Hand-over note after the visit to a dealer who sells and repairs farm drones for rice contractors.

They want a battery multirotor that sows rice in five rows on wet paddy. Broadcast seed gets scattered by the downwash and lies on top; their contractors want it in lines and driven into the mud.

What they need:
- Row spacing set by hand between 250 and 300 mm.
- Bare grain (0.6 kg a litre) and coated pellets of 3.5 to 6.5 mm (1.05 kg a litre), up to 100 kg a hectare at 3 m/s.
- Seed leaves 100 to 200 mm above the mud, while the feet stay at least 300 mm clear of it.
- Parked on hard ground, nothing but the feet comes within 90 mm of it. If a row loses power, its seed stops and the aircraft can still land on its feet.
- 30 kg of seed as the rated load. Ten minutes' hover with 13 kg aboard.
- Under 40 kg with batteries and no seed, and under 3 m across the turning rotors.
- Fully loaded, it survives touching down at 0.5 m/s of sink with 0.5 m/s of drift.
- It runs on the packs their customers already own: 51.8 V, 15 Ah, 105 x 225 x 118 mm, 5 kg each.

It works in spray and mud and is rinsed every evening. The dealer's mechanics repair in the field, so one row must come off with hand tools while the others stay on.

They expect about 100 aircraft a year, at a middle price: above a hobby machine, well below the big brands' flagships.

On our side: we are a sheet-metal and machining shop with some plastics moulding. We cannot lay up carbon fibre, so don't plan on it.

The designer's answer:

**Loads that set the sizes**

1. **Mass.** I estimate 36 kg with packs, so 66 kg with 30 kg of seed and 49 kg with 13 kg.
2. **Landing.** The nose and tail feet are the stiffest, at an estimated 48 N/mm each. If those two touch first, with the rotors still carrying the weight, 0.5 m/s x √(95,000 N/m x 66 kg) = 1,250 N, so I take 650 N up on each. The side feet sit on longer, softer arms and get 350 N. Sideways I allow 250 N on any foot.

**Where five rows hang on four rotors**

3. **A plus, not an X.** The cross arm carries the four outer rows directly, at ±300 and ±600 mm, with the seed close to the fore-and-aft balance point. An X would need a separate toolbar: 1.3 m of the same 40 x 2 mm tube adds 0.9 kg before brackets.
4. **Rotor size.** The blades reach 463.5 mm from axes 855 mm out, so neighbouring tips clear by 855 x √2 - 927 = 282 mm. At 49 kg each rotor lifts 120 N. Ideal power is 1.02 kW, and with a figure of merit of 0.7 and 90 % drive efficiency the four take 6.5 kW. Blades of 381 mm would need 7.9 kW, and ten minutes would use 85 % of two packs instead of 70 %.
5. **Motors.** Each is rated for 30 kg of thrust: 120 / 66 = 1.8 times the full weight. Hovering at 66 kg takes 2.3 kW a shaft. At an estimated 3,200 r/min that is 6.8 N m, against 6.5 continuous and 12 peak. Each blade pulls with 4 kN at full speed, so a 7075 bar ties the tops of both pivot posts.

**Two tubes without a joint**

6. **Crossing.** Four short arms in a hub would put joints where bending is greatest. Two full-length tubes cross 50 mm apart in height instead, clamped to either face of a 3 mm deck.
7. **Material.** Landing bends either tube with about 440 N m at its outer deck clamp. Over 2,160 mm³ that is 200 MPa. Slot and pin-hole edges raise it to an estimated 390 to 455 MPa. 6061-T6 yields near 275 MPa, so tubes and legs are 7075-T6, near 500.

**Getting seed into mud**

8. **Metering.** A 60 mm roller with 28 pockets lifts seed over its top, so shaking cannot empty the hopper. It gives 24 cm³ a turn. At 100 kg/ha, 3 m/s and 300 mm a row needs 9 g/s, or 38 r/min. A full column of coated seed presses on the mouth with about 6 N; at 0.5 friction and 30 mm radius that is 0.09 N m. The gearmotor gives 0.25 N m, doubled to 0.5 by 36:72 gears.
9. **Shooting.** Free fall from the wheels' height gives 2.9 m/s at the outlet. Two 34 mm soft-tyred wheels at 8,000 r/min give 14 m/s. Accelerating 9 g/s takes about 0.001 N m a wheel, against 0.018 rated. The wheels sit on sprung levers. A gauge sets their gap to 2.8 mm for pellets or, turned a quarter, 1.5 mm for grain, and the gap opens to 6.9 mm.
10. **Folding tubes.** Fixed tubes short enough to clear the ground could not reach the mud with the feet 300 mm up; taller legs would add bending. So each drop tube reaches 241 mm below the soles and folds aft. Its weight needs up to 0.1 N m. A torsion spring gives 0.34 N m with the tube down and 0.23 folded, to fold it without power, and the turned knuckle shuts the seed's way. The servo holds the tube down with 0.4 N m continuous, 1.15 peak.

**Rows that slide and come off**

11. **Spacing.** Each outer row hangs in a split clamp. A pin in a slot under the tube keeps it upright and ends its travel at 250 and 300 mm. The deck clamps occupy the tube's middle, so the centre row hangs from the deck in two stirrups.
12. **Hoppers.** They are 98 mm wide, little more than the meter needs. The outermost pair stands under the rotor discs, where wider ones would block more downwash. This costs capacity: 22 litres in all, brim full.

**Current and leads**

13. **Power.** Two packs in parallel feed copper bus bars. A 66 kg hover draws about 195 A, which one pack's 300 A fuse could carry alone. Motor leads run inside the tubes, and a PVC liner keeps them off the guide slots. A 24 V, 45 A converter serves five rows of 9 A at most, each with its own fuse, slack lead and sealed plug.

**Making**

- Arm tubes: sawn, with slots routed in V-blocks, then anodised.
- Saddles, caps, hangers, leg sockets: milled 6061. One saddle serves all 25 places, until the legs' eight are tapped M5.
- Row housings, chassis, levers, stirrups: 5052, laser-cut and bent, with an inside radius of one thickness. Clinch nuts give thin sheet its threads.
- Hoppers: rotation-moulded polyethylene, 3 mm. This scatters by 1 %, so the housing has 1.5 mm of play a side and rubber washers take it up.
- Meter halves and feet in PA6-GF30, rollers in acetal, funnels in PP, lids in TPU, canopy in ASA: injection-moulded. In the meter and canopy, faces where the mould halves shut on each other lean 3 to 3.5°.
- Belly pan: thermoformed ASA. Knuckles: sintered PA12.
- Bought: motors, controllers, blades, gearmotors, servos, bearings, and the electronics except the row and hub boards.

**Assembly and service**

1. Fit nuts, cradles, saddles, battery sockets and stirrups to the deck; clamp the spine tube above and the cross tube below, on their pins.
2. Add motor pods, lamps and legs.
3. Build each meter on its chassis and close the housing on two sides. Fit it under its hopper while the spout can still be seen, then close it and hang the row.
4. Fit bus bars, belly pan, electronics shelf and canopy, then propellers and packs.
5. To remove an outer row: two clamp screws and one plug. The centre row needs the belly pan off first, then four screws and its plug.
6. Before opening a meter under a full hopper, take off the red aft cover and push the shut-off slide forward.

**Check against the brief**

- Five rows, 250 to 300 mm: met.
- Grain and pellets to 6.5 mm: met on gap, which opens to 6.9 mm; damage to seed to be tested.
- 100 kg/ha at 3 m/s: met by calculation, at 38 r/min of the roller's 130, with full pockets. A pocket of plain seed then empties every 0.17 m, one of coated seed every 0.3 m; at a quarter of that rate it is every 0.7 and 1.2 m, so light sowing comes in clumps. It needs a roller with shorter pockets, and the buyer must name the lowest rate.
- Seed driven into the mud: to be tested.
- Feet 300 mm clear: met, 341 mm with the outlets at 100 mm. Whether the radar keeps them between 100 and 200 mm in flight is to be tested.
- 90 mm over hard ground: met, 106 mm under the housing screws.
- Safe on power loss: to be tested. The folded spring has about 0.13 N m to spare for turning the dead servo's gears. Their drag must be measured; if it is higher, both spring and servo must be stronger.
- 30 kg of seed: missed. The hoppers hold 13 kg of plain or 23 kg of coated seed. Frame and thrust are sized for 30 kg, but the hover torque is 5 % over the motors' continuous rating. The hoppers must grow lengthwise to 30 / 1.05 = 29 litres, the middle one with a longer slot in the belly pan, and the motors need a continuous rating above 6.8 N m, more with the added weight and the downwash that longer hoppers block. 29 litres hold only 17 kg of plain seed; the buyer must say if that will do, since 50 litres would more than double the hoppers, two of them under the rotors, and need a fill mark to keep coated seed from overloading the aircraft.
- Ten minutes with 13 kg: met by calculation, 1.08 of 1.55 kWh.
- Under 40 kg: 36 kg estimated, 37.1 kg with the thicker tubes named under landing, and larger hoppers and motors come on top; to be weighed.
- Under 3 m: met, 2.64 m.
- Landing: to be tested. 455 MPa in the tubes leaves little margin, and so does the pull on the leg clamps' M4 screws: 5,500 N / 8.8 mm² = 625 MPa. Those screws, and the flange screws below that pass the pull on to the leg sockets, must become M5, 5,500 N / 14.2 mm² = 387 MPa, and the tubes need a 3 mm wall, 455 x 2,160 / 3,000 = 328 MPa, with liners, grommets and lamps to fit the 34 mm bore. This adds 1.1 kg and stiffens the arms, so the landing forces must be worked out again, for the legs too.
- Customers' packs: met, two of them.
- Spray and rinsing: to be tested. Row housings and canopy cover against splashes but are not sealed, so the row and hub boards, bare as drawn, need a waterproof coating.
- One row off with hand tools: met.
- Middle price: not costed, which must be done before release. The canopy's mould weighs heavily at 100 a year.
- No carbon lay-up: met; only the bought blades contain carbon fibre.

Other weak spots: the motor controllers' leads have no fuses of their own, and the pod housing has only 0.85 mm of metal between its screw recesses and the lowest cooling groove. That groove must end short of the recesses. Each red motor lead needs a fuse at the bus bar, so that a chafed one cannot burn; a rating that bears the peak current has to be worked out.

The model that follows has none of the changes named above yet, and all of them hold up its release.

design.py (build123d, millimetres) builds the pieces and their assembly, and ends with product, the parts list, where each made piece names the folder of its shop programs. Its other words: bodies: what moves as one, the first standing still; joins: how the copies of a body hold; joints: a tree, each at 0 in the pose drawn; stops: copies that meet at the end of a range; couples: gears, screws, belts and cables; springs: their two ends; cables: drawn only; order: each copy with the way it comes from, and how far; show: about six seconds of the product at work; yearly: how many are made in a year; spec: the ratings, loads, sizes and flows of such a product; drives: what moves each axis; tools: tool points with their payload; balances: it walks, flies, swims or balances. Part 1 of 4:

FILE: design.py
"""Five-row rice seeding quadcopter. It flies toward +y; the drop tubes fold aft for landing."""
import functools
import math

from build123d import *


# ---------------------------------------------------------------- airframe
ARM = 855                           # centre to rotor axis
TUBE_D, TUBE_WALL = 40, 2           # standard 40 mm arm tube
TUBE_OVER = 46                      # tube beyond the rotor axis
CROSS_Z = 850                       # cross tube over the outlets
CLAMP_W, CLAMP_L = 60, 20
CLAMP_GAP = 0.5                     # each half stops short of the tube's middle
CLAMP_SCREW = 25                    # screws each side of the tube
SADDLE_H, CAP_R, CAP_EAR = 23.5, 23, 12.5
DECK_T = 3
DECK_Z = CROSS_Z + SADDLE_H
DECK_TOP = DECK_Z + DECK_T
SPINE_Z = DECK_TOP + SADDLE_H
CROSS_CLAMPS, SPINE_CLAMPS, RTK_Y = (25, 165), (40, 220), -347
SADDLE_THREAD = 10                  # tapped from both faces
DECK_HALF = [(30, -360), (30, -240), (58, -205), (156, -100), (156, -52), (178, -36), (178, 36), (156, 52), (156, 150), (56, 190), (30, 234)]
DECK_WINDOWS = [(90, -5, 76, 70), (90, 95, 76, 90)]             # x, y, width, length
LEAD_SLOT, LEAD_SLOT_L, DRAIN_L = 16, 40, 8                     # cable slots and drains in the tubes
SPINE_SLOT = -111
CROSS_SLOT = 112
DECK_WAYS = [(57, -113, 30, 34), (64, -145, 26, 18)]            # motor leads, row leads
WAY_R, RADAR_POST = 8, 17
PIN_D, PIN_SEAT, PIN_L, CLOCK_HOLE, CLOCK_SLOT = 5, 4.97, 6, 5.1, 7         # pins that clock the clamps on the tubes and guide the rows
LINER_D, LINER_WALL, LINER_FROM, LINER_L = 35, 1, 225, 400      # keeps the motor leads off the guide slots
ROW_LEAD, CLIP_AT, CLIP_EYE, CLIP_T, TIE_X = 5, (149, -70), (-13, -7.4), 1.6, 400       # the row leads, their clips and ties
LEAD_IN = 0.4
M3_CLEAR, M4_CLEAR, M6_CLEAR, M4_CORE, PILOT_HOLE = 3.4, 4.5, 6.6, 3.3, 2.3
M3_CLINCH, M4_CLINCH = 4.2, 5.4     # holes for self-clinching nuts and standoffs

LEG_D, LEG_WALL, LEG_BORE, LEG_SPLAY = 25, 2, 25.15, 21
SIDE_LEG, END_LEG = 783, 405        # sockets along the tubes
SIDE_LEG_L, END_LEG_L = 606, 660
SOCKET_L, SOCKET_FLANGE, SOCKET_W, SOCKET_CLAMP = 50, 8, 32, 15
SOCKET_FLOOR, SOCKET_BOLT, SOCKET_MOUTH = 16, 40, 56            # along the leg
FOOT_L, FOOT_W, FOOT_T, FOOT_OUT, FOOT_WALL, FOOT_BOSS = 72, 44, 4, 14, 2.6, 32
FOOT_ROOT_R, FOOT_PAD = 1.5, (5, 4)                             # the leg's end stands on four pads, clear of the socket's rounded floor

# ---------------------------------------------------------------- rotor drives
POD_CLAMP, POD_L, POD_W, POD_H, POD_ROOF, POD_FLOOR = 34, 88, 62, 19, 4, 3
POD_Z = SADDLE_H + POD_FLOOR
POD_FINS, FIN_GAP, FIN_DEPTH = (4.5, 9.5, 14.5), 2.5, 2.5
MOTOR_Z = POD_Z + POD_H
MOTOR_D, MOTOR_H, FAN_D, MOTOR_PCD = 104, 56, 116, 36
POD_THREAD, POD_SCREW, FLOOR_SLOT = 10, 19, (7, 26)
ESC, ESC_X, ESC_REBATE = (61, 36, 10.5), 9.5, (12, 4)           # the phase terminals lie in the rebate
PHASE_X, PHASE_PITCH, PHASE_SLOT, PHASE_POCKET = -15, 10, (29, 8.5), 6
PALM_T, BARREL_AT, BARREL_D, BARREL_L = 1, 11, 6.5, 13          # angled ring lug
HEAD_ROOM, HEAD_DEPTH = 8.5, 2.4    # clears a button head of 2.2, and leaves 0.85 under the lowest fin gap
PROP_PCD, PROP_PILOT = 31, 14       # propeller face: four M4 on 31 mm round a 14 mm pilot
PROP_Z = MOTOR_Z + MOTOR_H
PROP_R, PROP_PITCH, BLADE_PIVOT = 463.5, 330, 35
ROOT_R, ROOT_T, POST_D, WASHER_T = 13.5, 10, 12, 2.5
ADAPTER_T, ADAPTER_BOSS_R, ADAPTER_BOSS_H = 7, 21, 13
BAR_W, BAR_T, BAR_SEAT, BAR_SEAT_D, BAR_HOLE, WAVE_GAP = 24, 6, 2, POST_D + 0.1, 6.6, 0.7
WAVE_Z = ADAPTER_T + ROOT_T + 2 * WASHER_T
BAR_Z = WAVE_Z + WAVE_GAP           # the bar seats on the posts; a wave washer in this gap sets the blade's friction
POST_H = BAR_Z + BAR_SEAT
BLADE_FOLD = 180 - math.degrees(math.asin((ADAPTER_BOSS_R + ROOT_R) / BLADE_PIVOT))
BLADE_ROWS = [(62, 26, 8.5), (102, 58, 8), (142, 76, 7.3), (182, 77, 6.7), (222, 72, 6.1), (262, 66, 5.5), (302, 59, 4.8), (342, 53, 4.1), (382, 46, 3.4), (423, 38, 2.7),
              (PROP_R, 24, 1.8)]    # radius, chord, thickness
PROP_POSE = (-58, 50, 42, -28)      # port, tail, starboard, nose

# ---------------------------------------------------------------- body (heights from the deck)
PACK_W, PACK_L, PACK_H, PACK_X, PACK_Y = 105, 225, 118, 89.5, 34.5
PACK_PLAY, CRADLE_T, CRADLE_LIP, CRADLE_HOLES, MAT_T = 0.3, 2, 18, (86, 150), 3
STRAP_W, STRAP_T, STRAP_Y = 25, 1.2, (-48, 105)
PLUG_Y, PLUG_W, PLUG_L, PLUG_H = -86.5, 96, 11, 28              # each socket lies on its pack's centre line
PLUG_SCREW, PLUG_NOSE, PLUG_TAIL = 40, (48, 23, 10), (20, 14)
CONTACT, CONTACT_AT = (3, 14, 14), (12, -67)                    # two upright blades
CANOPY_WALL, CANOPY_BLEND = 2, 1.2
WEDGE_HALF, WEDGE_H = [(140, -80), (140, -98), (40, -196)], 110
TOWER = (94, -206, -126, 172, 8)    # width, from y, to y, height, radius
TUNNEL = (68, -100, 150, 108, 8)
NOSE = (72, 122, 206, 150, 9)
AFT_VENTS, AFT_VENT_Z, NOSE_VENTS, AIR_D = (9, 18, 27), 56, [(y, z) for y in (167, 176, 185) for z in (78, 87)], 5
CANOPY_LUGS, LUG_T = [(108, -140), (42, 178)], 3
BEACON_Y, BEACON_D, BEACON_WALL, BEACON_L, BEACON_SEAT = -168, 40, 3, 96, 4
WHIPS = [(-30, -143, TOWER[3]), (-17, 172, NOSE[3]), (17, 172, NOSE[3])]
WHIP_STUD, BUTTON_Z, BUTTON_D, LUG_HOLE = 10, 148, 10, 5.3
BUS_Y, BUS_H, BUS_W, BUS_T, BUS_POST_D, BUS_POST_WALL = (-99, -127), 50, 14, 3, 12, 2.5       # plus, minus
BUS_LUGS = {"spine": (37, 46), "cross": (55, 64), "tap": (72, 79)}          # toward each end of a bar; the minus bar lies the other way round
LEAD_NOTCH = (35, 6, 8)             # place, width, height: the antenna's and the radar's leads pass under the canopy
SHELF_H, SHELF_T, SHELF_POSTS = 65, 3, [(25, -150), (25, -57), (25, 126)]
SHELF_TOP = SHELF_H + SHELF_T
HUB_BOARD, HUB_Y, HUB_HOLES = (76, 62), -158, (68, 54)
HUB_PORTS = {"rows": [(-38, 14), (-38, 0), (-38, -14), (38, -14), (38, 0)], "supply": (20, 39), "link": (-14, 25)}
PEG_BACK, PEG_D = 6.65, 3           # the peg of a Mini-Fit Jr. socket
PCB_T, STANDOFF_L = 1.6, 8
FC_Y, CONVERTER_Y, RADIO_Y, MODULE_Y = -12, 76, 160, -82
CONVERTER, CONVERTER_HOLES, RADIO_H, MODULE_H = (56, 84, 28), (46, 74), 14, 11
AERIAL_PORTS, FC_PORTS, PORT_H = [(-17, -6), (17, -6), (-12, -17), (12, -17)], [(-6, -25), (6, -25)], 6         # sockets on radio and flight controller
FC_H, DAMPER_T = 19, 3

# ---------------------------------------------------------------- row unit (y, and heights from the housing's underside)
ROW_PITCH, ROW_PITCH_MIN, ROW_Z = 300, 250, 350
HOPPER_W, HOPPER_WALL, HOPPER_R = 98, 3, 10
WALL_SPARE, ROOF_SPARE, FUNNEL_PLAY = 0.2, 0.5, 0.7             # the inside of a rotation moulding is not exact
WAIST, HOPPER_FOOT, HOPPER_CROP = 99, 172, 12                   # the mould's closed end is cropped off
HANGER_H = TUBE_D / 2 - TUBE_WALL + PIN_L                       # the guide pin ends flush with the tube's bore
HOPPER_TOP = CROSS_Z - HANGER_H - ROW_Z
SHOULDER, BELLY, FLARE_AFT, FLARE_FORE = 290, 360, -118, 112
FILLER_SLOPE, FILLER_L, FILLER_D = 35, 104, 72
MIDDLE_TOP, NECK_TOP = 472, 517     # the middle hopper is filled through a neck that comes out beside the nose arm
NECK_ROOT, NECK_SLOPE, NECK_SKEW, NECK_BEND, NECK_RISE, NECK_FILLER, NECK_END = 292, 45, 30, (103, 125), (140, 185), 262, 309
STIRRUP_POSTS, STIRRUP_W, STIRRUP_T, STIRRUP_END = (72, 452), 20, 2.5, 10
PAN_POSTS, PAN_POST, PAN_WALL = [(-80, 40), (80, 40), (0, -308)], 25, 1.5
PAN_TOP = DECK_Z - PAN_POST - ROW_Z
PAN_BANDS = [(412, 63, -255), (444, 65, -258), (484, 72, -299), (PAN_TOP + 20, 74, -301)]       # height, half width, aft end
PAN_RIM, PAN_FORE, PAN_SLOT, PAN_PLAY = (86, -315), 100, 110, 3
LID_W, LID_L, LID_H, LID_WALL, LID_BEAD = 94, 100, 8, 2, 0.5
VENT, VENT_D = (50, 225), 8
HANGER_L, HANGER_T, HANGER_HOLES, HANGER_THREAD = 76, HANGER_H - TUBE_D / 2 - 0.1, (50, 34), 11
NUT_PLATE = (62, 46, 5)             # it goes in and is held through the filler
HOUSING_PLAY, FOOT_CHAMFER, POST_WASHER = 1.5, 1, (16, 2)       # a rotation moulding scatters by 1 %
HOUSING_X, HOUSING_Y = HOPPER_W / 2 + HOUSING_PLAY, WAIST + HOUSING_PLAY    # the housing's inside
COLLAR_T, COLLAR_OVER, COLLAR_GRIP = 2, 1.5, 0.3
SKIN_T, HOUSING_H, RETURN_L, TUBE_WAY = 1.2, 190, 18, 30
EDGE_BREAK = 0.2                    # the panels' cut edges are brushed before they are coated
PANEL_SCREWS, TIE_POSTS, TIE_D, TIE_THREAD, TIE_DRILL = (91, (20, 150)), (70, 181), 8, 10, 13
TIE_HOLE, FUNNEL_RIB = TIE_D + 0.2, 5.7
ROW_SOCKET, ROW_SOCKET_L, SOCKET_NUT_T = (-32, 150), 13, 3
ROW_PLUG_Y = HOUSING_Y + SKIN_T + SOCKET_NUT_T + 0.5
FUNNEL_WALL, FUNNEL_TOP, FUNNEL_RIM, FUNNEL_SCREW, FUNNEL_SCREW_HOLE = 2, 288, 14, 281, 3.2

# The mechanism is laid out in side view: u along y, v upward
PLATE_W, PLATE_T, PLATE_TOP, PLATE_AFT, FLANGE_L = 26.5, 2, 168, -97, 16
PLATE_BACK = PLATE_W + PLATE_T
FLANGE_W = PLATE_W + 11
FOOT_SCREWS, WALL_SCREWS = (-70, -10), (70, 150)
DRAFT, SHUT_OFF, METER_WALL = 1, 3.5, 2.5                       # SHUT_OFF: the lean of an opening's edge, where the mould's halves meet
METER_ROOT_R, METER_BEND_R, RIB_R = METER_WALL / 2, 2, 0.6      # inside radii: wall to floor, wall to wall, ribs
ROLLER_AT, ROLLER_D, ROLLER_WEB, ROLLER_WALL = (15, 125), 60, 2.4, 2.2
ROLLER_ROOT_R, ROLLER_CUSP_R = ROLLER_WALL / 2, 1.5             # where the walls meet the web, and each other
POCKETS, POCKET_W, POCKET_DEPTH, POCKET_R, POCKET_FLARE = 14, 18.8, 6.5, 3.5, 20        # in each of two lanes; 24 cm3 a turn
CHAMBER_W, CASING_R, MOUTH, MOUTH_Z, MOUTH_FLARE, ROOF_Z = 20.5, 31, (-33, 12), 183, 1.2, 169.5
SPOUT_L = 6.5
DROP_Y, GUIDE, GUIDE_W, THROAT, THROAT_W, CONE_Z = 60, 6.5, 9.5, 16, 11, (82, 99)       # half sizes of the guide and of the throat over the wheels
LIP_ANGLE = -55                     # the pockets have emptied before the casing begins
COIL_R, COIL_WIRE, COIL_TURNS, COIL_PITCH, COIL_W = 7.75, 1.5, 14, 1.6, 15.6            # the spring that folds the tube
COIL_LEG, COIL_BEND, COIL_TANG, COIL_WOUND = 24, 2, 10, 280     # wound so many degrees with the tube down: 0.34 N m, and 0.23 folded
ANCHOR_R, ANCHOR_H = 3.6, 18
ANCHOR = (DROP_Y - COIL_R - COIL_WIRE / 2 - ANCHOR_R, 34)
METER_EARS = [((-19.8, 112.3), 20), ((64.5, 158), 225), ((82, 122), 180), ((74, 31), 180)]       # place, and the way to the wall
PEG_EARS, EAR_T, GATE_LAND = [((-38, 160), 0), (ANCHOR, 0)], 4, (4.5, 4, 3)
METER_SCREWS, METER_PEGS = [p for p, _ in METER_EARS], [p for p, _ in PEG_EARS]
WIPER_T, WIPER_GAP, WIPER_FREE, WIPER_TAB, WIPER_PRESS = 3, 0.5, 10, (168, 6), 0.4      # nothing hard stands within WIPER_FREE of the roller
WIPER_U = MOUTH[1] + METER_WALL + WIPER_T / 2
WIPER_BACK, WIPER_ROOT = WIPER_U + WIPER_T / 2 + METER_WALL, ROLLER_AT[1] + ROLLER_D / 2 + WIPER_FREE
SLIDE_V, SLIDE_GROOVE, SLIDE_T, SLIDE_TRAVEL, SLIDE_RAIL, SLIDE_GRIP = 175, (1.4, 1.2), 1, 46, 4, (20, 10)      # shut-off slide
RIM_AFT, RIM_FORE, RIM_LOW = MOUTH[0] - METER_WALL, WIPER_BACK, 166                    # the rim round the mouth, at its outer face
RIM_LEAN = (CHAMBER_W + METER_WALL) * math.tan(math.radians(SHUT_OFF))
SLIDE_TOP, SLIDE_BED, SLIDE_AFT = SLIDE_V + SLIDE_GROOVE[0] / 2, SLIDE_V - SLIDE_GROOVE[0] / 2, RIM_AFT - RIM_LEAN - SLIDE_TRAVEL - SLIDE_T
SENSOR_V, SENSOR_D, BOND = 41, 6, 0.05                          # room for retaining compound
BEARING_D, BEARING_W, JOURNAL_D = 22, 7, 8                      # stainless ball bearing 608-2RS
SHAFT_D, JOURNAL_FIT, SHAFT_FLAT, GEAR_PIN = 10, 7.99, 4.2, 3
MODULE, GEAR_TEETH, PINION_TEETH, BACKLASH, MESH_ANGLE = 1, 72, 36, 0.15, 233
GEAR_W, GEAR_T, GEAR_HUB, GEAR_HUB_D, GEAR_BORE, PINION_BORE = 33, 6, 8, 18, 8.03, 6.02
HUB_MIDDLE = GEAR_T + GEAR_HUB / 2
GEARMOTOR_OFFSET, GEARMOTOR_PCD, GEARMOTOR_BOSS, GEARMOTOR_SHAFT = 7, 31, 12, 6     # 37 mm gearmotor face
WHEEL_D, WHEEL_W, TYRE_T, WHEEL_V = 34, 20, 3, 64
NIP, GRAIN_NIP = 2.8, 1.5           # between the tyres: for pellets of 3.5 to 6.5 mm, and for bare grain
WHEEL_U = (DROP_Y - (WHEEL_D + NIP) / 2, DROP_Y + (WHEEL_D + NIP) / 2)
WHEEL_RIM, WHEEL_RECESS, WHEEL_BORE = 2, 15, 5.03
BELL_R, BELL_ROOM, BELL_SHAFT, OUTRUNNER_HOLES = 14, 15.2, 12.5, 16
PIVOT_D, PIVOT_L, PIVOT_HOLE, PIVOT_THREAD_HOLE, PIVOT_THREAD = 4, 16, 4.03, 3.1, 7
BUSH_D, BUSH_NECK, BUSH_HEAD, BUSH_PLAY = 8, 6, (7.2, 0.4), 0.1
LEVER_T, LEVER_UP, LEVER_DOWN, TAB_W, TAB_L, TAB_IN, TAB_OUT, SPRING_W = 2, 19, 22, 6, 15.5, 1.6, 3.8, 36
LEVER_W = PLATE_W - BUSH_PLAY - BUSH_HEAD[1] - LEVER_T
BUSH_L = PIVOT_L - 2 * BUSH_PLAY - BUSH_HEAD[1] - LEVER_T
LEVER_ARM = LEVER_UP + LEVER_DOWN
LEVER_SWING = math.degrees(math.asin((TAB_OUT + TAB_W / 2) / math.hypot(LEVER_ARM, TAB_W / 2)) - math.atan(TAB_W / 2 / LEVER_ARM))
HOOK_V, GAUGE_T = WHEEL_V + LEVER_UP - LEVER_T / 2, 2
SPRING_D, SPRING_WIRE, SPRING_FREE, SPRING_L = 5, 0.5, 23, WHEEL_U[1] - WHEEL_U[0] - TAB_W
FOLD_V, KNUCKLE_R, KNUCKLE_W, KNUCKLE_INLET, STUB_D, DOG_W, DOG_FROM = 15, 14, 23, 20, 12, 4, 13.2
TANG_W = COIL_W + COIL_TURNS * COIL_PITCH
STUB_ENDS = (-TANG_W - 2.5, 17)
PRINT_PLAY = 0.3
CHEEK = KNUCKLE_W / 2 + PRINT_PLAY
DROP_D, DROP_WALL, DROP_SEAT, NOTCH_R = 18, 1, 18, 13
NOTCH_ARM = DROP_Y + HOUSING_Y + SKIN_T
FOLD_END = 90 + math.degrees(math.atan(NOTCH_R / NOTCH_ARM) - math.asin(DROP_D / 2 / math.hypot(NOTCH_R, NOTCH_ARM)))       # the tube meets the top of its notch
GUARD_U, GUARD_TOP, GUARD_W, GUARD_SCREWS = (-100, 43), 30, PLATE_W - STANDOFF_L + SKIN_T, [(-85, 14), (10, 14)]
SERVO_U, SERVO_HOLES = DROP_Y - 10, [(-24, 5), (24, -5)]        # standard servo: 40 x 20 case, holes at 48 x 10
ROW_BOARD, ROW_BOARD_AT, ROW_BOARD_HOLES = (54, 100), (-69, 114), (46, 92)
ROW_PORTS = {"bus": (-5, 43), "motor": (-21, 2), "sensor": (-21, -24), "servo": (-11, -43.5), "wheels": (7, -43.5)}      # sockets on the row board
TWIN_ESC_AT = (0, 42)

UP = (Align.CENTER, Align.CENTER, Align.MIN)
DOWN = (Align.CENTER, Align.CENTER, Align.MAX)
CUT = Mode.SUBTRACT


def polar(at, radius, angle):
    return at[0] + radius * math.cos(math.radians(angle)), at[1] + radius * math.sin(math.radians(angle))


def both(points):
    """The points and their mirror images across x = 0."""
    return [(s * x, *rest) for x, *rest in points for s in (-1, 1)]


def grid(dx, dy, at=(0, 0)):
    return [(at[0] + i * dx / 2, at[1] + j * dy / 2) for j in (-1, 1) for i in (-1, 1)]


def symmetric(half):
    """A whole outline from its +x half."""
    return [*half, *[(-x, y) for x, y in reversed(half)]]


def outline(points, grow=0.0, radius=0.0, plane=Plane.XY, kind=Kind.INTERSECTION):
    """A polygon on a plane, grown or shrunk, with rounded corners."""
    area = sum(a[0] * b[1] - b[0] * a[1] for a, b in zip(points, [*points[1:], points[0]]))
    with BuildSketch(plane) as sketch:
        Polygon(*(points if area > 0 else points[::-1]), align=None)
        if grow:
            offset(amount=grow, kind=kind)
        if radius:
            fillet(sketch.vertices(), radius)
    return sketch.sketch


def creases(part):
    """The edges in which two faces stand at an angle, each with whether it is an inside corner."""
    sides, found = {}, []
    for face in part.faces():
        for edge in face.edges():
            sides.setdefault(edge, []).append((edge, face))
    for (edge, first), (_, second) in (pair for pair in sides.values() if len(pair) == 2):
        a, b = first.normal_at(edge @ 0.5), second.normal_at(edge @ 0.5)
        if a.dot(b) < 0.99:
            found.append((edge, a.cross(b).dot(edge % 0.5) < 0))
    return found


def inside_corners(part):
    return ShapeList(edge for edge, inside in creases(part) if inside)


PINION_AT = polar(ROLLER_AT, MODULE * (GEAR_TEETH + PINION_TEETH) / 2, MESH_ANGLE)
GEARMOTOR_AT = polar(PINION_AT, GEARMOTOR_OFFSET, MESH_ANGLE)
GEARMOTOR_SCREWS = [polar(GEARMOTOR_AT, GEARMOTOR_PCD / 2, MESH_ANGLE + a) for a in (0, 120, 240)]
FILLER_RUN, FILLER_RISE = polar((0, 0), FILLER_L, FILLER_SLOPE)
FILLER = Location((0, FLARE_AFT + FILLER_RUN / 2, HOPPER_TOP - FILLER_RISE / 2), (FILLER_SLOPE, 0, 0))
NECK_X = math.tan(math.radians(NECK_SKEW))
MIDDLE_FILLER = Location(((NECK_FILLER - sum(NECK_BEND) / 2) * NECK_X, NECK_FILLER, NECK_TOP), (0, 0, -NECK_SKEW))
LEG_AXIS = Location((-3, 0, -SADDLE_H), (0, 180 - LEG_SPLAY, 0))                    # z runs down the leg
STIRRUP_SCREWS = grid(2 * CLAMP_SCREW, 2 * STIRRUP_POSTS[0])
GUIDE_SLOTS = [(s * k * (ROW_PITCH + ROW_PITCH_MIN) / 2, k * (ROW_PITCH - ROW_PITCH_MIN) + PIN_D) for k in (1, 2) for s in (-1, 1)]


def on_canopy(foot, outward, height):
    """The plane of a leaning wall of the canopy, so high above a point of its lower edge."""
    out, lean = Vector(outward).normalized(), math.tan(math.radians(DRAFT))
    up = Vector(0, 0, 1) - out * lean
    return Plane(Vector(foot) + up * height, x_dir=up, z_dir=out + Vector(0, 0, lean))


BUTTON_PLANE = on_canopy((0, TOWER[1]), (0, -1), BUTTON_Z)
VENT_PLANES = [*[on_canopy((x, TOWER[1]), (0, -1), AFT_VENT_Z) for x, in both([(x,) for x in AFT_VENTS])], *[on_canopy((s * NOSE[0] / 2, y), (s, 0), z) for s in (-1, 1) for y, z in NOSE_VENTS]]


# ================================================================ airframe
def arm_tube(side_slots, under_slots, leg_at, deck_at, deck_side):
    """A tube that carries two rotors, with a lead slot under each controller and a drain below it.
    Pins clock each pod, each leg and the deck on it; where there are two, the second lies in a slot."""
    clocks = [*both([(ARM - POD_CLAMP, CLOCK_HOLE, 1), (leg_at - SOCKET_CLAMP, CLOCK_HOLE, -1), (leg_at + SOCKET_CLAMP, CLOCK_SLOT, -1)]),
              (deck_at, CLOCK_HOLE, deck_side), (-deck_at, CLOCK_SLOT, deck_side)]
    with BuildPart() as tube:
        with BuildSketch(Plane.YZ):
            Circle(TUBE_D / 2)
            Circle(TUBE_D / 2 - TUBE_WALL, mode=CUT)
        extrude(amount=ARM + TUBE_OVER, both=True)
        with BuildSketch():
            with Locations((-ARM, 0), (ARM, 0)):
                SlotOverall(LEAD_SLOT_L, LEAD_SLOT)
        extrude(amount=TUBE_D, mode=CUT)
        for x, length, side in side_slots:
            with BuildSketch(Plane.XZ):
                with Locations((x, 0)):
                    SlotOverall(length, LEAD_SLOT)
            extrude(amount=-side * TUBE_D, mode=CUT)
        for x, length in under_slots + both([(ARM, DRAIN_L)]):
            with BuildSketch():
                with Locations((x, 0)):
                    SlotOverall(length, PIN_D + 0.2)
            extrude(amount=-TUBE_D, mode=CUT)
        for x, length, side in clocks:
            with BuildSketch():
                with Locations((x, 0)):
                    if length > CLOCK_HOLE:
                        SlotOverall(length, CLOCK_HOLE)
                    else:
                        Circle(CLOCK_HOLE / 2)
            extrude(amount=side * TUBE_D, mode=CUT)
    return tube.part


def make_cross_tube():
    return arm_tube(both([(CROSS_SLOT, LEAD_SLOT_L, -1)]), GUIDE_SLOTS, SIDE_LEG, CROSS_CLAMPS[0], 1)


def make_spine_tube():
    return arm_tube([(SPINE_SLOT, LEAD_SLOT_L, s) for s in (-1, 1)], [], END_LEG, SPINE_CLAMPS[0], -1)


def make_liner():
    with BuildPart() as liner:
        with BuildSketch(Plane.YZ):
            Circle(LINER_D / 2)
            Circle(LINER_D / 2 - LINER_WALL, mode=CUT)
        extrude(amount=LINER_L)
    return liner.part


def clamp_block():
    """The flat-backed half of a tube clamp; the tube runs along z and the back faces +y."""
    with BuildPart() as saddle:
        with BuildSketch() as section:
            with Locations((0, CLAMP_GAP)):
                Rectangle(CLAMP_W, SADDLE_H - CLAMP_GAP, align=(Align.CENTER, Align.MIN))
            Circle(TUBE_D / 2, mode=CUT)
            chamfer(section.vertices().group_by(Axis.Y)[0], 0.6)
        extrude(amount=CLAMP_L / 2, both=True)
    return saddle.part


def make_saddle():
    """The cap is screwed to its face, and a plate to its back; the hole in its seat takes a clocking pin."""
    with BuildPart() as saddle:
        add(clamp_block())
        with Locations(Plane.XZ.offset(-CLAMP_GAP), Plane.ZX.offset(SADDLE_H).rotated((0, 90, 0))), GridLocations(2 * CLAMP_SCREW, 0, 2, 1):
            Hole(M4_CORE / 2)
            Hole(2, SADDLE_THREAD)
        with Locations(Plane.XZ):
            Hole(PIN_SEAT / 2)
    return saddle.part


def make_antenna_cap():
    with BuildPart() as cap:
        add(clamp_block())
        with Locations(Plane.XZ), GridLocations(2 * CLAMP_SCREW, 0, 2, 1):
            Hole(M4_CLEAR / 2)
    return cap.part


def make_cap():
    """The arched half of a tube clamp."""
    with BuildPart() as cap:
        with BuildSketch() as section:
            Circle(CAP_R)
            Rectangle(CLAMP_W, 2 * CAP_EAR)
            split(bisect_by=Plane.XZ.offset(-CLAMP_GAP), keep=Keep.BOTTOM)
            fillet(section.vertices().filter_by_position(Axis.Y, CAP_EAR - 0.1, CAP_EAR + 0.1).filter_by_position(Axis.X, -CAP_R, CAP_R), 3.2)
            Circle(TUBE_D / 2, mode=CUT)
            chamfer(section.vertices().group_by(Axis.Y)[0], 0.6)
        extrude(amount=CLAMP_L / 2, both=True)
        with Locations(Plane.XZ), GridLocations(2 * CLAMP_SCREW, 0, 2, 1):
            Hole(M4_CLEAR / 2)
    return cap.part


DECK_BOLTS = [*[p for x in CROSS_CLAMPS for p in grid(2 * x, 2 * CLAMP_SCREW)], *[p for y in SPINE_CLAMPS for p in grid(2 * CLAMP_SCREW, 2 * y)], *both([(CLAMP_SCREW, RTK_Y)])]
DECK_NUTS, BELLY_NUTS = both([*CANOPY_LUGS, *SHELF_POSTS]), [*STIRRUP_SCREWS, *PAN_POSTS]
CRADLE_SCREWS = both(grid(*CRADLE_HOLES, (PACK_X, PACK_Y)))
PLUG_SCREWS = both([(PACK_X + s * PLUG_SCREW, PLUG_Y) for s in (-1, 1)])


def make_deck():
    with BuildPart() as deck:
        with BuildSketch():
            add(outline(symmetric(DECK_HALF), radius=6))
            for x, y, width, length in both(DECK_WINDOWS + DECK_WAYS):
                with Locations((x, y)):
                    RectangleRounded(width, length, WAY_R, mode=CUT)
            with Locations(*both([((TUNNEL[0] - CANOPY_WALL) / 2, 0)])):       # drains
                SlotOverall(18, 6, rotation=90, mode=CUT)
            with Locations(*both([(PACK_X + s * (PACK_W + STRAP_T) / 2, y) for s in (-1, 1) for y in STRAP_Y])):
                SlotOverall(STRAP_W + 5, 3.5, rotation=90, mode=CUT)
        extrude(amount=DECK_T)
        with Locations(*DECK_BOLTS, *PLUG_SCREWS):
            Hole(M4_CLEAR / 2)
        with Locations(*CRADLE_SCREWS):
            Hole(1.5)
        with Locations(*DECK_NUTS, *BELLY_NUTS, *both([CLIP_AT])):
            Hole(M4_CLINCH / 2)
    return deck.part


def make_grommet(width, length):
    """Lines a cable way of the deck; z = 0 is the deck's underside."""
    with BuildPart() as grommet:
        for grow, low, high in ((2.5, -1.2, 0), (0, 0, DECK_T), (2.5, DECK_T, DECK_T + 1.2)):
            with BuildSketch(Plane.XY.offset(low)):
                RectangleRounded(width + 2 * grow, length + 2 * grow, WAY_R + grow)
                RectangleRounded(width - 2.4, length - 2.4, WAY_R - 1.2, mode=CUT)
            extrude(amount=high - low)
    return grommet.part


def make_tube_grommet(length):
    """Lines a lead slot; the tube runs along x and the slot faces +z."""
    bore, skin = TUBE_D / 2 - TUBE_WALL, TUBE_D / 2
    with BuildPart() as grommet:
        for lip, inner, outer in ((1.5, bore - 1, bore), (0, bore, skin), (1.5, skin, skin + 1)):
            with BuildPart():
                with BuildSketch():
                    SlotOverall(length + 2 * lip, LEAD_SLOT + 2 * lip)
                    SlotOverall(length - 2, LEAD_SLOT - 2, mode=CUT)
                extrude(amount=TUBE_D)
                with BuildSketch(Plane.YZ):
                    Circle(outer)
                    Circle(inner, mode=CUT)
                extrude(amount=length, both=True, mode=Mode.INTERSECT)
    return grommet.part


def make_lead_clip():
    """P-clip; its origin is its screw's hole in the deck's underside."""
    with BuildPart() as clip:
        with BuildSketch(Plane.XZ):
            with Locations((CLIP_EYE[0], 0)):
                Rectangle(6 - CLIP_EYE[0], CLIP_T, align=(Align.MIN, Align.MAX))
            with Locations(CLIP_EYE):
                Circle(-CLIP_EYE[1] - 0.1)
                Circle(-CLIP_EYE[1] - CLIP_T, mode=CUT)
        extrude(amount=6, both=True)
        Hole(M4_CLEAR / 2)
    return clip.part


def make_cable_tie():
    """Round the cross tube and the lead that lies against its fore side."""
    with BuildPart() as tie:
        for grow, mode in ((1.1, Mode.ADD), (0, CUT)):
            with BuildSketch(Plane.YZ):
                with BuildLine():
                    angle = math.degrees(math.acos((TUBE_D - ROW_LEAD) / (TUBE_D + ROW_LEAD)))
                    on_tube, on_lead = ([polar(at, r + grow, a) for a in (angle, far, -angle)] for at, r, far in (((0, 0), TUBE_D / 2, 180), (((TUBE_D + ROW_LEAD) / 2, 0), ROW_LEAD / 2 + 0.1, 0)))
                    ThreePointArc(*on_tube)
                    ThreePointArc(*on_lead)
                    Line(on_tube[0], on_lead[0])
                    Line(on_tube[2], on_lead[2])
                make_face()
            extrude(amount=2.4, both=True, mode=mode)
        with Locations((0, 0, -TUBE_D / 2 - 0.5)):
            Box(7, 7, 5, align=DOWN)
    return tie.part


def make_stirrup():
    """Carries the middle hopper by a tie post; z = 0 lies against the deck, and z runs downward."""
    x, drop = HOUSING_X + STIRRUP_T, DECK_Z - ROW_Z - STIRRUP_POSTS[1]
    with BuildPart() as stirrup:
        extrude(bent([(-x, drop + STIRRUP_END), (-x, 0), (x, 0), (x, drop + STIRRUP_END)], STIRRUP_T, Plane.XZ), STIRRUP_W / 2, both=True)
        with GridLocations(2 * CLAMP_SCREW, 0, 2, 1):
            Hole(M4_CLEAR / 2)
        with Locations(Plane.YZ), Locations((0, drop)):
            Hole(M4_CLEAR / 2)
    return stirrup.part


def make_nut_plate():
    with BuildPart() as plate:
        with BuildSketch():
            RectangleRounded(*NUT_PLATE[:2], 6)
            SlotOverall(NUT_PLATE[0] - 16, 20, mode=CUT)
        extrude(amount=NUT_PLATE[2])
        with Locations(*grid(*HANGER_HOLES)):
            Hole(2)
    return plate.part


def make_leg_socket():
    """Its origin is the arm tube's axis; the leg leans toward +x."""
    along = Plane(LEG_AXIS)
    with BuildPart() as socket:
        with Locations(along):
            Box(SOCKET_W, SOCKET_W, 2 * SOCKET_MOUTH)
        split(bisect_by=Plane.XY.offset(-SADDLE_H), keep=Keep.BOTTOM)
        with Locations((0, 0, -SADDLE_H)):
            Box(SOCKET_L, CLAMP_W, SOCKET_FLANGE, align=DOWN)
        root = -SADDLE_H - SOCKET_FLANGE
        fillet([e for e in socket.edges().filter_by(Axis.Y).filter_by_position(Axis.Z, root - 0.1, root + 0.1) if e.length < CLAMP_W - 1], 3.2)
        with Locations(along.offset(SOCKET_MOUTH)):
            CounterSinkHole(LEG_BORE / 2, LEG_D / 2 + 0.5, SOCKET_MOUTH - SOCKET_FLOOR, 90)
        with Locations(LEG_AXIS * Location((0, 0, SOCKET_BOLT), (90, 0, 0))):
            Hole(M4_CLEAR / 2)
        with Locations(*grid(2 * SOCKET_CLAMP, 2 * CLAMP_SCREW)):
            Hole(M4_CLEAR / 2, 2 * SOCKET_MOUTH)
    return socket.part


def leg(length):
    """Its lower end is cut level with the ground."""
    with BuildPart() as tube:
        with BuildSketch():
            Circle(LEG_D / 2)
            Circle(LEG_D / 2 - LEG_WALL, mode=CUT)
        extrude(amount=length + LEG_D)
        split(bisect_by=Plane(Location((0, 0, length), (0, LEG_SPLAY, 0))), keep=Keep.BOTTOM)
        with Locations(Location((0, 0, SOCKET_BOLT - SOCKET_FLOOR), (90, 0, 0))):
            Hole(M4_CLEAR / 2)
    return tube.part


def make_side_leg():
    return leg(SIDE_LEG_L)


def make_end_leg():
    return leg(END_LEG_L)


SOLE = Plane(Rot(0, LEG_SPLAY, 0)).offset(-FOOT_T)


def make_foot():
    """A mud shoe; its origin is the end of the leg, and z runs up the leg."""
    bore = LEG_D / 2 + 0.1
    with BuildPart() as foot:
        with Locations((0, 0, FOOT_BOSS)):
            Cone(bore + FOOT_WALL + 0.5, bore + FOOT_WALL, FOOT_BOSS + 12, rotation=(0, 0, 180), align=DOWN)
        split(bisect_by=SOLE.offset(FOOT_T))
        with BuildSketch(SOLE):
            with Locations((FOOT_OUT, 0)):
                SlotOverall(FOOT_L, FOOT_W + 2.4)
        extrude(amount=FOOT_T, taper=LEG_SPLAY + 4)
        fillet(inside_corners(foot.part), FOOT_ROOT_R)
        Box(2 * FOOT_L, FOOT_W, 3 * FOOT_BOSS, mode=Mode.INTERSECT)
        with BuildPart(mode=CUT) as socket:
            with Locations((0, 0, FOOT_BOSS)):
                Cone(bore - 0.05, bore + 0.35, FOOT_BOSS + 12, rotation=(0, 0, 180), align=DOWN)
            split(bisect_by=SOLE.offset(FOOT_WALL))
            fillet(socket.faces().sort_by(Axis.Z)[0].edges(), FOOT_WALL / 2)
            Cone(2, 2.2, 3 * FOOT_T, align=DOWN)                # drain
        with BuildPart():
            with PolarLocations(bore - 1.5, 4, 45):
                Box(*FOOT_PAD, FOOT_BOSS)
            split(bisect_by=SOLE.offset(FOOT_T), keep=Keep.BOTTOM)
            split(bisect_by=SOLE.offset(FOOT_WALL / 2))
    return foot.part


# ================================================================ rotor drives
FLOOR_SCREWS, POD_SCREWS = grid(2 * POD_CLAMP, 2 * CLAMP_SCREW), grid(2 * POD_SCREW, 2 * CLAMP_SCREW)
MOTOR_SCREWS = [polar((0, 0), MOTOR_PCD / 2, a) for a in (45, 135, 225, 315)]
PHASES = [(PHASE_X, k * PHASE_PITCH) for k in (-1, 0, 1)]
PROP_SCREWS = [polar((0, 0), PROP_PCD / 2, a) for a in (45, 135, 225, 315)]


def make_pod_floor():
    with BuildPart() as floor:
        with BuildSketch():
            RectangleRounded(POD_L, POD_W, 6)
            with Locations((FLOOR_SLOT[0], 0)):
                SlotOverall(FLOOR_SLOT[1], LEAD_SLOT + 2, mode=CUT)
        extrude(amount=POD_FLOOR)
        with Locations(*FLOOR_SCREWS, *POD_SCREWS):
            Hole(M4_CLEAR / 2)
    return floor.part


def phase_slot():
    """The way of the motor's three leads and their lugs."""
    with BuildSketch() as slot:
        with Locations((PHASE_X - BARREL_AT, 0)):
            SlotOverall(*PHASE_SLOT, rotation=90)
    return slot.sketch


def make_pod_housing():
    """Finned box that carries the motor and holds its controller."""
    with BuildPart() as box:
        with BuildSketch():
            RectangleRounded(POD_L, POD_W, 6)
        extrude(amount=POD_H)
        with BuildSketch() as room:
            Rectangle(POD_L - 6, 38)
            Rectangle(2 * POD_SCREW - 11, POD_W - 10)
            fillet(room.vertices(), 3.4)
        extrude(amount=POD_H - POD_ROOF, mode=CUT)
        with Locations(*[(0, s * POD_W / 2, z) for s in (-1, 1) for z in POD_FINS]):
            Box(POD_L, 2 * FIN_DEPTH, FIN_GAP, mode=CUT)
        with Locations(*MOTOR_SCREWS):
            Hole(M4_CLEAR / 2)
        extrude(phase_slot(), POD_H, mode=CUT)
        with Locations(*POD_SCREWS):
            Hole(M4_CORE / 2)
            Hole(2, POD_THREAD)
        with Locations(*FLOOR_SCREWS):
            Hole(HEAD_ROOM / 2, HEAD_DEPTH)
    return box.part


def make_motor_controller():
    """Its heat spreader lies against the pod's roof; the phases are screwed to it from below."""
    with BuildPart() as controller:
        with Locations((ESC_X, 0)):
            add(case(*ESC))
            Box(ESC[0] - 6, 16, POD_H - POD_ROOF, align=UP)
        with Locations((PHASE_X, 0)):
            Box(ESC_REBATE[0], ESC[1], ESC_REBATE[1], align=UP, mode=CUT)
        with Locations(*PHASES):
            Hole(2, ESC_REBATE[1] + 6)
    return controller.part


def make_lug():
    """Angled ring lug. Its palm lies on z = 0, and its insulated barrel hangs down at +x."""
    with BuildPart() as lug:
        with BuildSketch():
            Circle(4.25)
            Rectangle(BARREL_AT, BARREL_D - 0.5, align=(Align.MIN, Align.CENTER))
            Circle(2.15, mode=CUT)
        extrude(amount=PALM_T)
        with Locations((BARREL_AT, 0, PALM_T)):
            Cylinder(BARREL_D / 2, BARREL_L, align=DOWN)
    return lug.part


def make_prop_adapter():
    with BuildPart() as adapter:
        with BuildSketch() as plan:
            SlotCenterToCenter(2 * BLADE_PIVOT, 2 * ROOT_R)
            Circle(ADAPTER_BOSS_R)
            fillet([v for v in plan.vertices() if 1 < abs(v.X) < ADAPTER_BOSS_R], 6)
        extrude(amount=ADAPTER_T)
        Cylinder(ADAPTER_BOSS_R, ADAPTER_BOSS_H, align=UP)
        with GridLocations(2 * BLADE_PIVOT, 0, 2, 1):
            Cylinder(POST_D / 2, POST_H, align=UP)
            Hole(3)
        with Locations(Plane.XY.rotated((180, 0, 0))):
            CounterSinkHole(PROP_PILOT / 2, PROP_PILOT / 2 + LEAD_IN, ADAPTER_BOSS_H, 90)
        with Locations(*PROP_SCREWS):
            Hole(M4_CLEAR / 2)
    return adapter.part


def make_prop_bar():
    """Ties both posts together against the blades' pull of 4 kN each."""
    with BuildPart() as bar:
        with BuildSketch():
            SlotCenterToCenter(2 * BLADE_PIVOT, BAR_W)
            SlotOverall(46, 13, mode=CUT)
        extrude(amount=BAR_T)
        with Locations(Plane.XY.rotated((180, 0, 0))), GridLocations(2 * BLADE_PIVOT, 0, 2, 1):
            CounterBoreHole(BAR_HOLE / 2, BAR_SEAT_D / 2, BAR_SEAT, BAR_T)
    return bar.part


def make_blade(hand):
    """A folding blade about its pivot; hand 1 turns anticlockwise seen from above."""
    with BuildPart() as blade:
        for radius, chord, thick in BLADE_ROWS:
            angle = math.degrees(math.atan(PROP_PITCH / (2 * math.pi * radius))) * min((radius - BLADE_ROWS[0][0]) / 60, 1)
            camber = 0.03 * chord * (radius > BLADE_ROWS[0][0])
            with BuildSketch(Plane.YZ.offset(radius - BLADE_PIVOT)):
                with BuildLine(Location((0, 0), hand * angle)):
                    stations = [(-0.55, 0.04, 0), (-0.2, 0.36, 0.85), (0.15, 0.5, 0.95), (0.36, 0.33, 0.4)]
                    upper = [(hand * s * chord, c * camber + t * thick) for s, t, c in stations]
                    lower = [(hand * s * chord, c * camber - t * thick) for s, t, c in stations]
                    Spline(*upper, (hand * 0.45 * chord, 0))
                    Spline(*lower, (hand * 0.45 * chord, 0))
                    Line(lower[0], upper[0])
                make_face()
        loft()
        with BuildSketch():
            Circle(ROOT_R)
            Rectangle(BLADE_ROWS[0][0] - BLADE_PIVOT + 3, 2 * ROOT_R, align=(Align.MIN, Align.CENTER))
            Circle(POST_D / 2 + 0.05, mode=CUT)
        extrude(amount=ROOT_T / 2, both=True)
    return blade.part


def make_motor_stator():
    with BuildPart() as stator:
        with BuildSketch(Plane.XZ):
            Polygon((7.55, 0), (34, 0), (48, 10), (48, 12), (18, 12), (18, 42), (7.55, 42), align=None)
        revolve(axis=Axis.Z)
        with BuildSketch(Plane.XY.offset(16)):
            Circle(48)
            with PolarLocations(40, 18):
                Rectangle(12, 4, mode=CUT)
            Circle(17, mode=CUT)
        extrude(amount=26)
        with Locations(*MOTOR_SCREWS):
            Hole(2, 10)
        extrude(phase_slot(), PHASE_POCKET, mode=CUT)
    return stator.part


def make_motor_rotor():
    with BuildPart() as rotor:
        with BuildSketch(Plane.XZ):
            Polygon((0, 3), (7.5, 3), (7.5, 42.1), (12, 42.1), (12, 45), (48.5, 45), (48.5, 13), (MOTOR_D / 2, 13), (MOTOR_D / 2, 44), (FAN_D / 2, 45), (FAN_D / 2, 52), (44, MOTOR_H),
                    (PROP_PILOT / 2 - 0.02, MOTOR_H), (PROP_PILOT / 2 - 0.02, MOTOR_H + 2.5), (PROP_PILOT / 2 - 0.5, MOTOR_H + 3), (0, MOTOR_H + 3), align=None)
        revolve(axis=Axis.Z)
        with Locations((0, 0, 48.5)), PolarLocations(FAN_D / 2, 12):
            Box(20, 22, 4, mode=CUT)                            # outlets of the cooling fan
        with Locations(*[(*p, MOTOR_H) for p in PROP_SCREWS]):
            Hole(2, 10.5)
    return rotor.part


def make_nav_lamp():
    with BuildPart() as lamp:
        Cylinder(TUBE_D / 2, 20, align=UP)
        fillet(lamp.edges().sort_by(Axis.Z)[-1], 13)
        Cylinder(TUBE_D / 2 - TUBE_WALL - 0.15, 12, align=DOWN)
        chamfer(lamp.edges().sort_by(Axis.Z)[0], 1)
    return lamp.part


# ================================================================ body
def canopy_form(inset):
    """The canopy's outside, or with an inset the room under it."""
    with BuildPart() as form:
        extrude(outline(symmetric(WEDGE_HALF), -inset, 10 - inset), WEDGE_H - inset, dir=(0, 0, 1), taper=DRAFT)
        fillet(form.edges().group_by(Axis.Z)[-1], 6 - inset)
        for width, start, end, height, radius in (TOWER, TUNNEL, NOSE):
            with BuildPart() as block:
                with BuildSketch():
                    with Locations((0, (start + end) / 2)):
                        Rectangle(width - 2 * inset, end - start - 2 * inset)
                extrude(amount=height - inset, taper=DRAFT)
                fillet(block.edges().filter_by_position(Axis.Z, 1, height), radius - inset)
        fillet(inside_corners(form.part), CANOPY_BLEND + inset)
    return form.part


@functools.cache
def canopy_outside():
    with BuildPart() as outside:
        add(canopy_form(0))
        with BuildSketch():
            for (x, y), toward in zip(both(CANOPY_LUGS), (45, 135, 0, 180)):
                with Locations(Location(polar((x, y), 5, toward), toward)):
                    SlotCenterToCenter(10, 15)
        extrude(amount=LUG_T, taper=2)
        with Locations((0, BEACON_Y, TOWER[3])):
            Cone(BEACON_D / 2 + 2.4, BEACON_D / 2 + 2.3, BEACON_SEAT, align=UP)
            Cone(BEACON_D / 2 + 0.2, BEACON_D / 2 + 0.3, BEACON_SEAT, align=UP, mode=CUT)
    return outside.part


def notch(width, height, radius, plane):
    """An opening in the canopy's lower edge, wider at its foot."""
    with BuildSketch(plane) as opening:
        Trapezoid(width + 0.1 * height, height, 87, align=(Align.CENTER, Align.MIN))
        fillet(opening.vertices().group_by(Axis.Y)[-1], radius)
    return opening.sketch


@functools.cache
def canopy_openings():
    """The notches in the canopy's lower edge. The core forms them, and their faces lean outside the wall too, where the cavity shuts on it."""
    with BuildPart() as openings:
        extrude(notch(TUBE_D + 1, SADDLE_H + TUBE_D / 2 + 1, TUBE_D / 2, Plane.XZ), SPINE_CLAMPS[1], both=True)       # the spine tube passes through
        for x, in both([LEAD_NOTCH[:1]]):
            extrude(notch(*LEAD_NOTCH[1:], 2.5, Plane.XZ.shift_origin((x, 0, 0)).offset(-TOWER[1])), 3 * CANOPY_WALL, both=True)
        with BuildSketch():
            Rectangle(TOWER[0], 2 * (NOSE[2] + 2 * CANOPY_WALL))
        extrude(amount=WEDGE_H, taper=SHUT_OFF, mode=Mode.INTERSECT)
        with BuildSketch():                                     # the battery sockets show at the corners
            with Locations(*both([(PACK_X + 2, PLUG_Y + 1)])):
                Rectangle(PLUG_W + 8.5, PLUG_L + 6.5)
        extrude(amount=PLUG_H + 0.5, taper=SHUT_OFF)
    return openings.part


@functools.cache
def canopy_moulding():
    with BuildPart() as canopy:
        add(canopy_outside())
        add(canopy_form(CANOPY_WALL), mode=CUT)
        add(canopy_openings(), mode=CUT)
        with Locations((0, BEACON_Y, TOWER[3])):
            Hole(BEACON_D / 2 - BEACON_WALL, 4)
        with Locations(*both(CANOPY_LUGS)):
            Hole(LUG_HOLE / 2, LUG_T)
        with Locations(*WHIPS):
            Hole(3.25, 4)
    return canopy.part


CANOPY_HOLES = [(BUTTON_PLANE, BUTTON_D + 0.2), *[(plane, AIR_D) for plane in VENT_PLANES]]


def make_canopy():
    with BuildPart() as canopy:
        add(canopy_moulding())
        for plane, d in CANOPY_HOLES:
            with Locations(plane):
                Hole(d / 2, 2 * CANOPY_WALL)
    return canopy.part


def make_beacon_tube():
    with BuildPart() as tube:
        with BuildSketch():
            Circle(BEACON_D / 2)
            Circle(BEACON_D / 2 - BEACON_WALL, mode=CUT)
        extrude(amount=BEACON_L)
    return tube.part


def make_bus_bar():
    """Stands on a post over each battery socket; the leads' lugs are screwed to clinch nuts in it."""
    with BuildPart() as bar:
        with BuildSketch():
            SlotCenterToCenter(2 * PACK_X, BUS_W)
        extrude(amount=BUS_T)
        with Locations(*[(x, 0) for near, far in BUS_LUGS.values() for x in (near, -far)]):
            Hole(M4_CLINCH / 2)
        with GridLocations(2 * PACK_X, 0, 2, 1):
            Hole(M6_CLEAR / 2)
    return bar.part


def make_bus_post():
    """Carries a pack's current from its socket up to a bus bar."""
    with BuildPart() as post:
        Cylinder(BUS_POST_D / 2, BUS_H - PLUG_TAIL[1], align=UP)
        Hole(BUS_POST_D / 2 - BUS_POST_WALL)
    return post.part


def make_shelf():
    with BuildPart() as shelf:
        with BuildSketch():
            add(outline(symmetric([(39, -190), (39, -124), (29.5, -114), (29.5, 186)]), radius=4))
            with Locations((0, HUB_Y)):
                RectangleRounded(30, 44, 6, mode=CUT)
        extrude(amount=SHELF_T)
        with Locations(*both(SHELF_POSTS)):
            Hole(M4_CLEAR / 2)
        with Locations(*grid(*CONVERTER_HOLES, (0, CONVERTER_Y))):
            Hole(M3_CLEAR / 2)
        with Locations(*grid(*HUB_HOLES, (0, HUB_Y))):
            Hole(M3_CLINCH / 2)
    return shelf.part


def board(size, holes):
    with BuildPart() as pcb:
        with BuildSketch():
            RectangleRounded(*size, 2)
        extrude(amount=PCB_T)
        with Locations(*grid(*holes)):
            Hole(1.6)
    return pcb.part


def make_hub_board():
    with BuildPart() as hub:
        add(board(HUB_BOARD, HUB_HOLES))
        with Locations(*[(x - math.copysign(PEG_BACK, x), y) for x, y in HUB_PORTS["rows"]]):
            Hole(PEG_D / 2)
    return hub.part


def make_row_board():
    return board(ROW_BOARD, ROW_BOARD_HOLES)


CRADLE_WINDOW = (PACK_W - 31, PACK_L - 36)
CRADLE_SIDE, CRADLE_FRONT = PACK_W / 2 + PACK_PLAY + CRADLE_T, PACK_L / 2 + PACK_PLAY + CRADLE_T

def make_cradle():
    """Lips on all four sides guide a pack down onto the blades of its socket, and take its weight in a turn."""
    side, front = CRADLE_SIDE - 2 * CRADLE_T, CRADLE_FRONT - 2 * CRADLE_T
    with BuildPart() as cradle:
        with BuildSketch():
            RectangleRounded(2 * side, 2 * front, 6)
            RectangleRounded(*CRADLE_WINDOW, 8, mode=CUT)
        extrude(amount=CRADLE_T)
        for turn, out in ((0, CRADLE_SIDE), (180, CRADLE_SIDE), (90, CRADLE_FRONT), (270, CRADLE_FRONT)):
            lip = bent([(out - 2 * CRADLE_T - 1, 0), (out, 0), (out, CRADLE_LIP)], CRADLE_T, Plane.XZ.rotated((0, 0, turn)))
            extrude(lip, 42, both=True)
        with Locations((0, -CRADLE_FRONT)):                     # the socket's nose passes the aft lip
            Box(PLUG_NOSE[0] + 2, 6 * CRADLE_T, CRADLE_LIP, align=UP, mode=CUT)
        with Locations(*grid(*CRADLE_HOLES)):
            Hole(M3_CLEAR / 2)
    return cradle.part


def make_battery_mat():
    with BuildPart() as mat:
        with BuildSketch():
            RectangleRounded(PACK_W - 7, PACK_L - 12, 6)
            RectangleRounded(*CRADLE_WINDOW, 8, mode=CUT)
        extrude(amount=MAT_T)
        with Locations(*grid(*CRADLE_HOLES)):                   # the screws' heads lie below its face
            Hole(3.25)
    return mat.part


def make_battery():
    """The socket's nose lies in a recess under its aft edge, and the blades enter two sprung slots above it."""
    with BuildPart() as pack:
        Box(PACK_W, PACK_L, PACK_H, align=UP)
        fillet(pack.edges(), 6)
        with Locations((0, PLUG_Y + (PLUG_L + PLUG_NOSE[1]) / 2 - PACK_Y)):
            Box(PLUG_NOSE[0] + 2, PLUG_NOSE[1] + 2, PLUG_NOSE[2] + 1, align=UP, mode=CUT)
        with Locations(*both([(CONTACT_AT[0], CONTACT_AT[1] - PACK_Y, PLUG_NOSE[2])])):
            Box(CONTACT[0], CONTACT[1] + 3, CONTACT[2] + 2, align=UP, mode=CUT)
        with Locations((0, PACK_L / 2, PACK_H - 30)):           # grip
            Box(70, 22, 16, align=(Align.CENTER, Align.MIN, Align.CENTER))
            Box(52, 13, 16, align=(Align.CENTER, Align.MIN, Align.CENTER), mode=CUT)
        with Locations((0, 0, PACK_H)):                         # power button
            Cylinder(8, 1.5, align=UP)
    return pack.part


def make_strap():
    girth = DECK_T + CRADLE_T + MAT_T + PACK_H
    with BuildPart() as strap:
        with BuildSketch(Plane.XZ) as loop:
            with Locations((0, -DECK_T - STRAP_T)):
                Rectangle(PACK_W + 2 * STRAP_T, girth + 2 * STRAP_T, align=(Align.CENTER, Align.MIN))
                fillet(loop.vertices().group_by(Axis.Y)[-1], 6 + STRAP_T)
        extrude(amount=STRAP_W / 2, both=True)
        with BuildSketch(Plane.XZ) as inside:
            with Locations((0, -DECK_T)):
                Rectangle(PACK_W, girth, align=(Align.CENTER, Align.MIN))
                fillet(inside.vertices().group_by(Axis.Y)[-1], 6)
        extrude(amount=STRAP_W, both=True, mode=CUT)
    return strap.part


def make_battery_socket():
    """Two floating blades stand on its nose; its tail has an M6 terminal for each."""
    nose_z = CRADLE_T + MAT_T
    with BuildPart() as socket:
        Box(PLUG_W, PLUG_L, PLUG_H, align=UP)
        with Locations((0, (PLUG_L + PLUG_NOSE[1]) / 2, nose_z)):
            Box(*PLUG_NOSE, align=UP)
        with BuildPart() as blades:
            with Locations(*both([(CONTACT_AT[0], CONTACT_AT[1] - PLUG_Y, nose_z + PLUG_NOSE[2])])):
                Box(*CONTACT, align=UP)
            chamfer(blades.edges().group_by(Axis.Z)[-1], 1)
        with BuildSketch():
            with Locations((0, BUS_Y[1] - PLUG_Y)):
                Circle(PLUG_TAIL[0] / 2)
                Rectangle(PLUG_TAIL[0], PLUG_Y - BUS_Y[1], align=(Align.CENTER, Align.MIN))
        extrude(amount=PLUG_TAIL[1])
        with Locations(*[(0, y - PLUG_Y, PLUG_TAIL[1]) for y in BUS_Y]):
            Hole(3, PLUG_TAIL[1] - 2)
        with GridLocations(2 * PLUG_SCREW, 0, 2, 1):
            Hole(2, 9)
    return socket.part


def case(width, length, height, radius=3):
    """The outside of a bought electronic unit."""
    with BuildPart() as unit:
        with BuildSketch():
            RectangleRounded(width, length, radius)
        extrude(amount=height)
        chamfer(unit.edges().group_by(Axis.Z)[-1], 1)
    return unit.part


def make_converter():
    """Its base is screwed to the shelf, which takes its heat."""
    with BuildPart() as converter:
        add(case(*CONVERTER))
        with Locations((0, 0, CONVERTER[2])), GridLocations(7, 0, 7, 1):
            Box(3.5, CONVERTER[1], 10, mode=CUT)
        with Locations(*grid(*CONVERTER_HOLES)):
            Hole(1.5, 7)
    return converter.part


def make_flight_controller():
    with BuildPart() as controller:
        add(case(44, 70, FC_H))
        with Locations(*[(*p, FC_H) for p in FC_PORTS]):        # latched sockets for the canopy's leads
            Box(10, 4.5, 2 * PORT_H, mode=CUT)
    return controller.part


def make_radio():
    with BuildPart() as radio:
        add(case(46, 48, RADIO_H))
        with Locations(*[(*p, RADIO_H) for p in AERIAL_PORTS]):         # SMA sockets
            Cylinder(6.35 / 2, PORT_H, align=UP)
    return radio.part


def make_gnss_puck():
    """Receiver, compass and the beacon's lamp, which hangs inside the tube."""
    with BuildPart() as puck:
        Cylinder(28, 30, align=UP)
        fillet(puck.edges().sort_by(Axis.Z)[-1], 14)
        chamfer(puck.edges().sort_by(Axis.Z)[0], 5)
        Cylinder(BEACON_D / 2 - BEACON_WALL - 0.2, 8, align=DOWN)
        Cylinder(6, 70, align=DOWN)
    return puck.part


def make_rtk_antenna():
    with BuildPart() as antenna:
        with BuildSketch():
            SlotOverall(CLAMP_W + 2, CLAMP_L)
        extrude(amount=4)
        Cone(18, 16, 70, align=UP)
        fillet(antenna.edges().sort_by(Axis.Z)[-1], 4)
        with GridLocations(2 * CLAMP_SCREW, 0, 2, 1):
            Hole(M4_CLEAR / 2)
    return antenna.part


def make_radar():
    with BuildPart() as radar:
        add(case(38, 46, 16))
        with BuildSketch():
            SlotOverall(CLAMP_W + 2, 14)
        extrude(amount=2)
        with GridLocations(2 * CLAMP_SCREW, 0, 2, 1):
            Hole(M4_CLEAR / 2)
    return radar.part


def make_whip():
    with BuildPart() as whip:
        with BuildSketch(Plane.XZ):
            Polygon((0, -WHIP_STUD), (3, -WHIP_STUD), (3, 0), (6, 0), (6, 45), (4.5, 55), (3, 133), (2, 135), (0, 135), align=None)
        revolve(axis=Axis.Z)
    return whip.part


def make_row_socket():
    """M12 panel socket: the flange bears on z = 0 from below, the thread points up."""
    with BuildPart() as socket:
        with BuildSketch():
            RegularPolygon(8, 6, major_radius=False)
        extrude(amount=-2.5)
        Cylinder(6, ROW_SOCKET_L, align=UP)
        Cylinder(5.5, 12, align=DOWN)
    return socket.part


def make_push_button():
    """z = 0 is the panel's face."""
    with BuildPart() as button:
        Cylinder(7, 1.5, align=UP)
        Cylinder(4, 3, align=UP)
        Cylinder(BUTTON_D / 2, 12, align=DOWN)
        Cylinder(4, 19, align=DOWN)
    return button.part


# ================================================================ row unit: hopper and housing
def hopper_form(inset):
    """The closed moulding, or with an inset the room in it."""
    foot = HOPPER_FOOT - HOPPER_CROP
    side = [(-WAIST, foot), (WAIST, foot), (WAIST, SHOULDER), (FLARE_FORE, BELLY), (FLARE_FORE, HOPPER_TOP), (FLARE_AFT + FILLER_RUN, HOPPER_TOP),
            (FLARE_AFT, HOPPER_TOP - FILLER_RISE), (FLARE_AFT, BELLY), (-WAIST, SHOULDER)]
    with BuildPart() as form:
        with BuildSketch(Plane.YZ) as profile:
            add(outline(side, -inset))
            fillet(profile.vertices().filter_by_position(Axis.Y, SHOULDER - 5, BELLY + 5), 120)
            fillet([v for v in profile.vertices() if not SHOULDER - 30 < v.Y < BELLY + 30], HOPPER_R + 1 - inset)
        extrude(amount=HOPPER_W / 2 - inset, both=True)
        fillet([e for f in form.faces().filter_by(Axis.X) for e in f.edges()], HOPPER_R - inset)
    return form.part


def blended(points, inset, plane):
    """A polygon with every corner rounded, or with an inset the line that runs parallel inside it."""
    with BuildSketch(plane) as sketch:
        add(outline(points, radius=HOPPER_R))
        if inset:
            offset(amount=-inset)
    return sketch.sketch


def neck_side(x, bend):
    """Seen from above, a line that runs along the middle hopper at that x and turns to starboard with its neck."""
    return [(x, FLARE_AFT - 30), (x, bend), (x + (NECK_END + 30 - bend) * NECK_X, NECK_END + 30)]
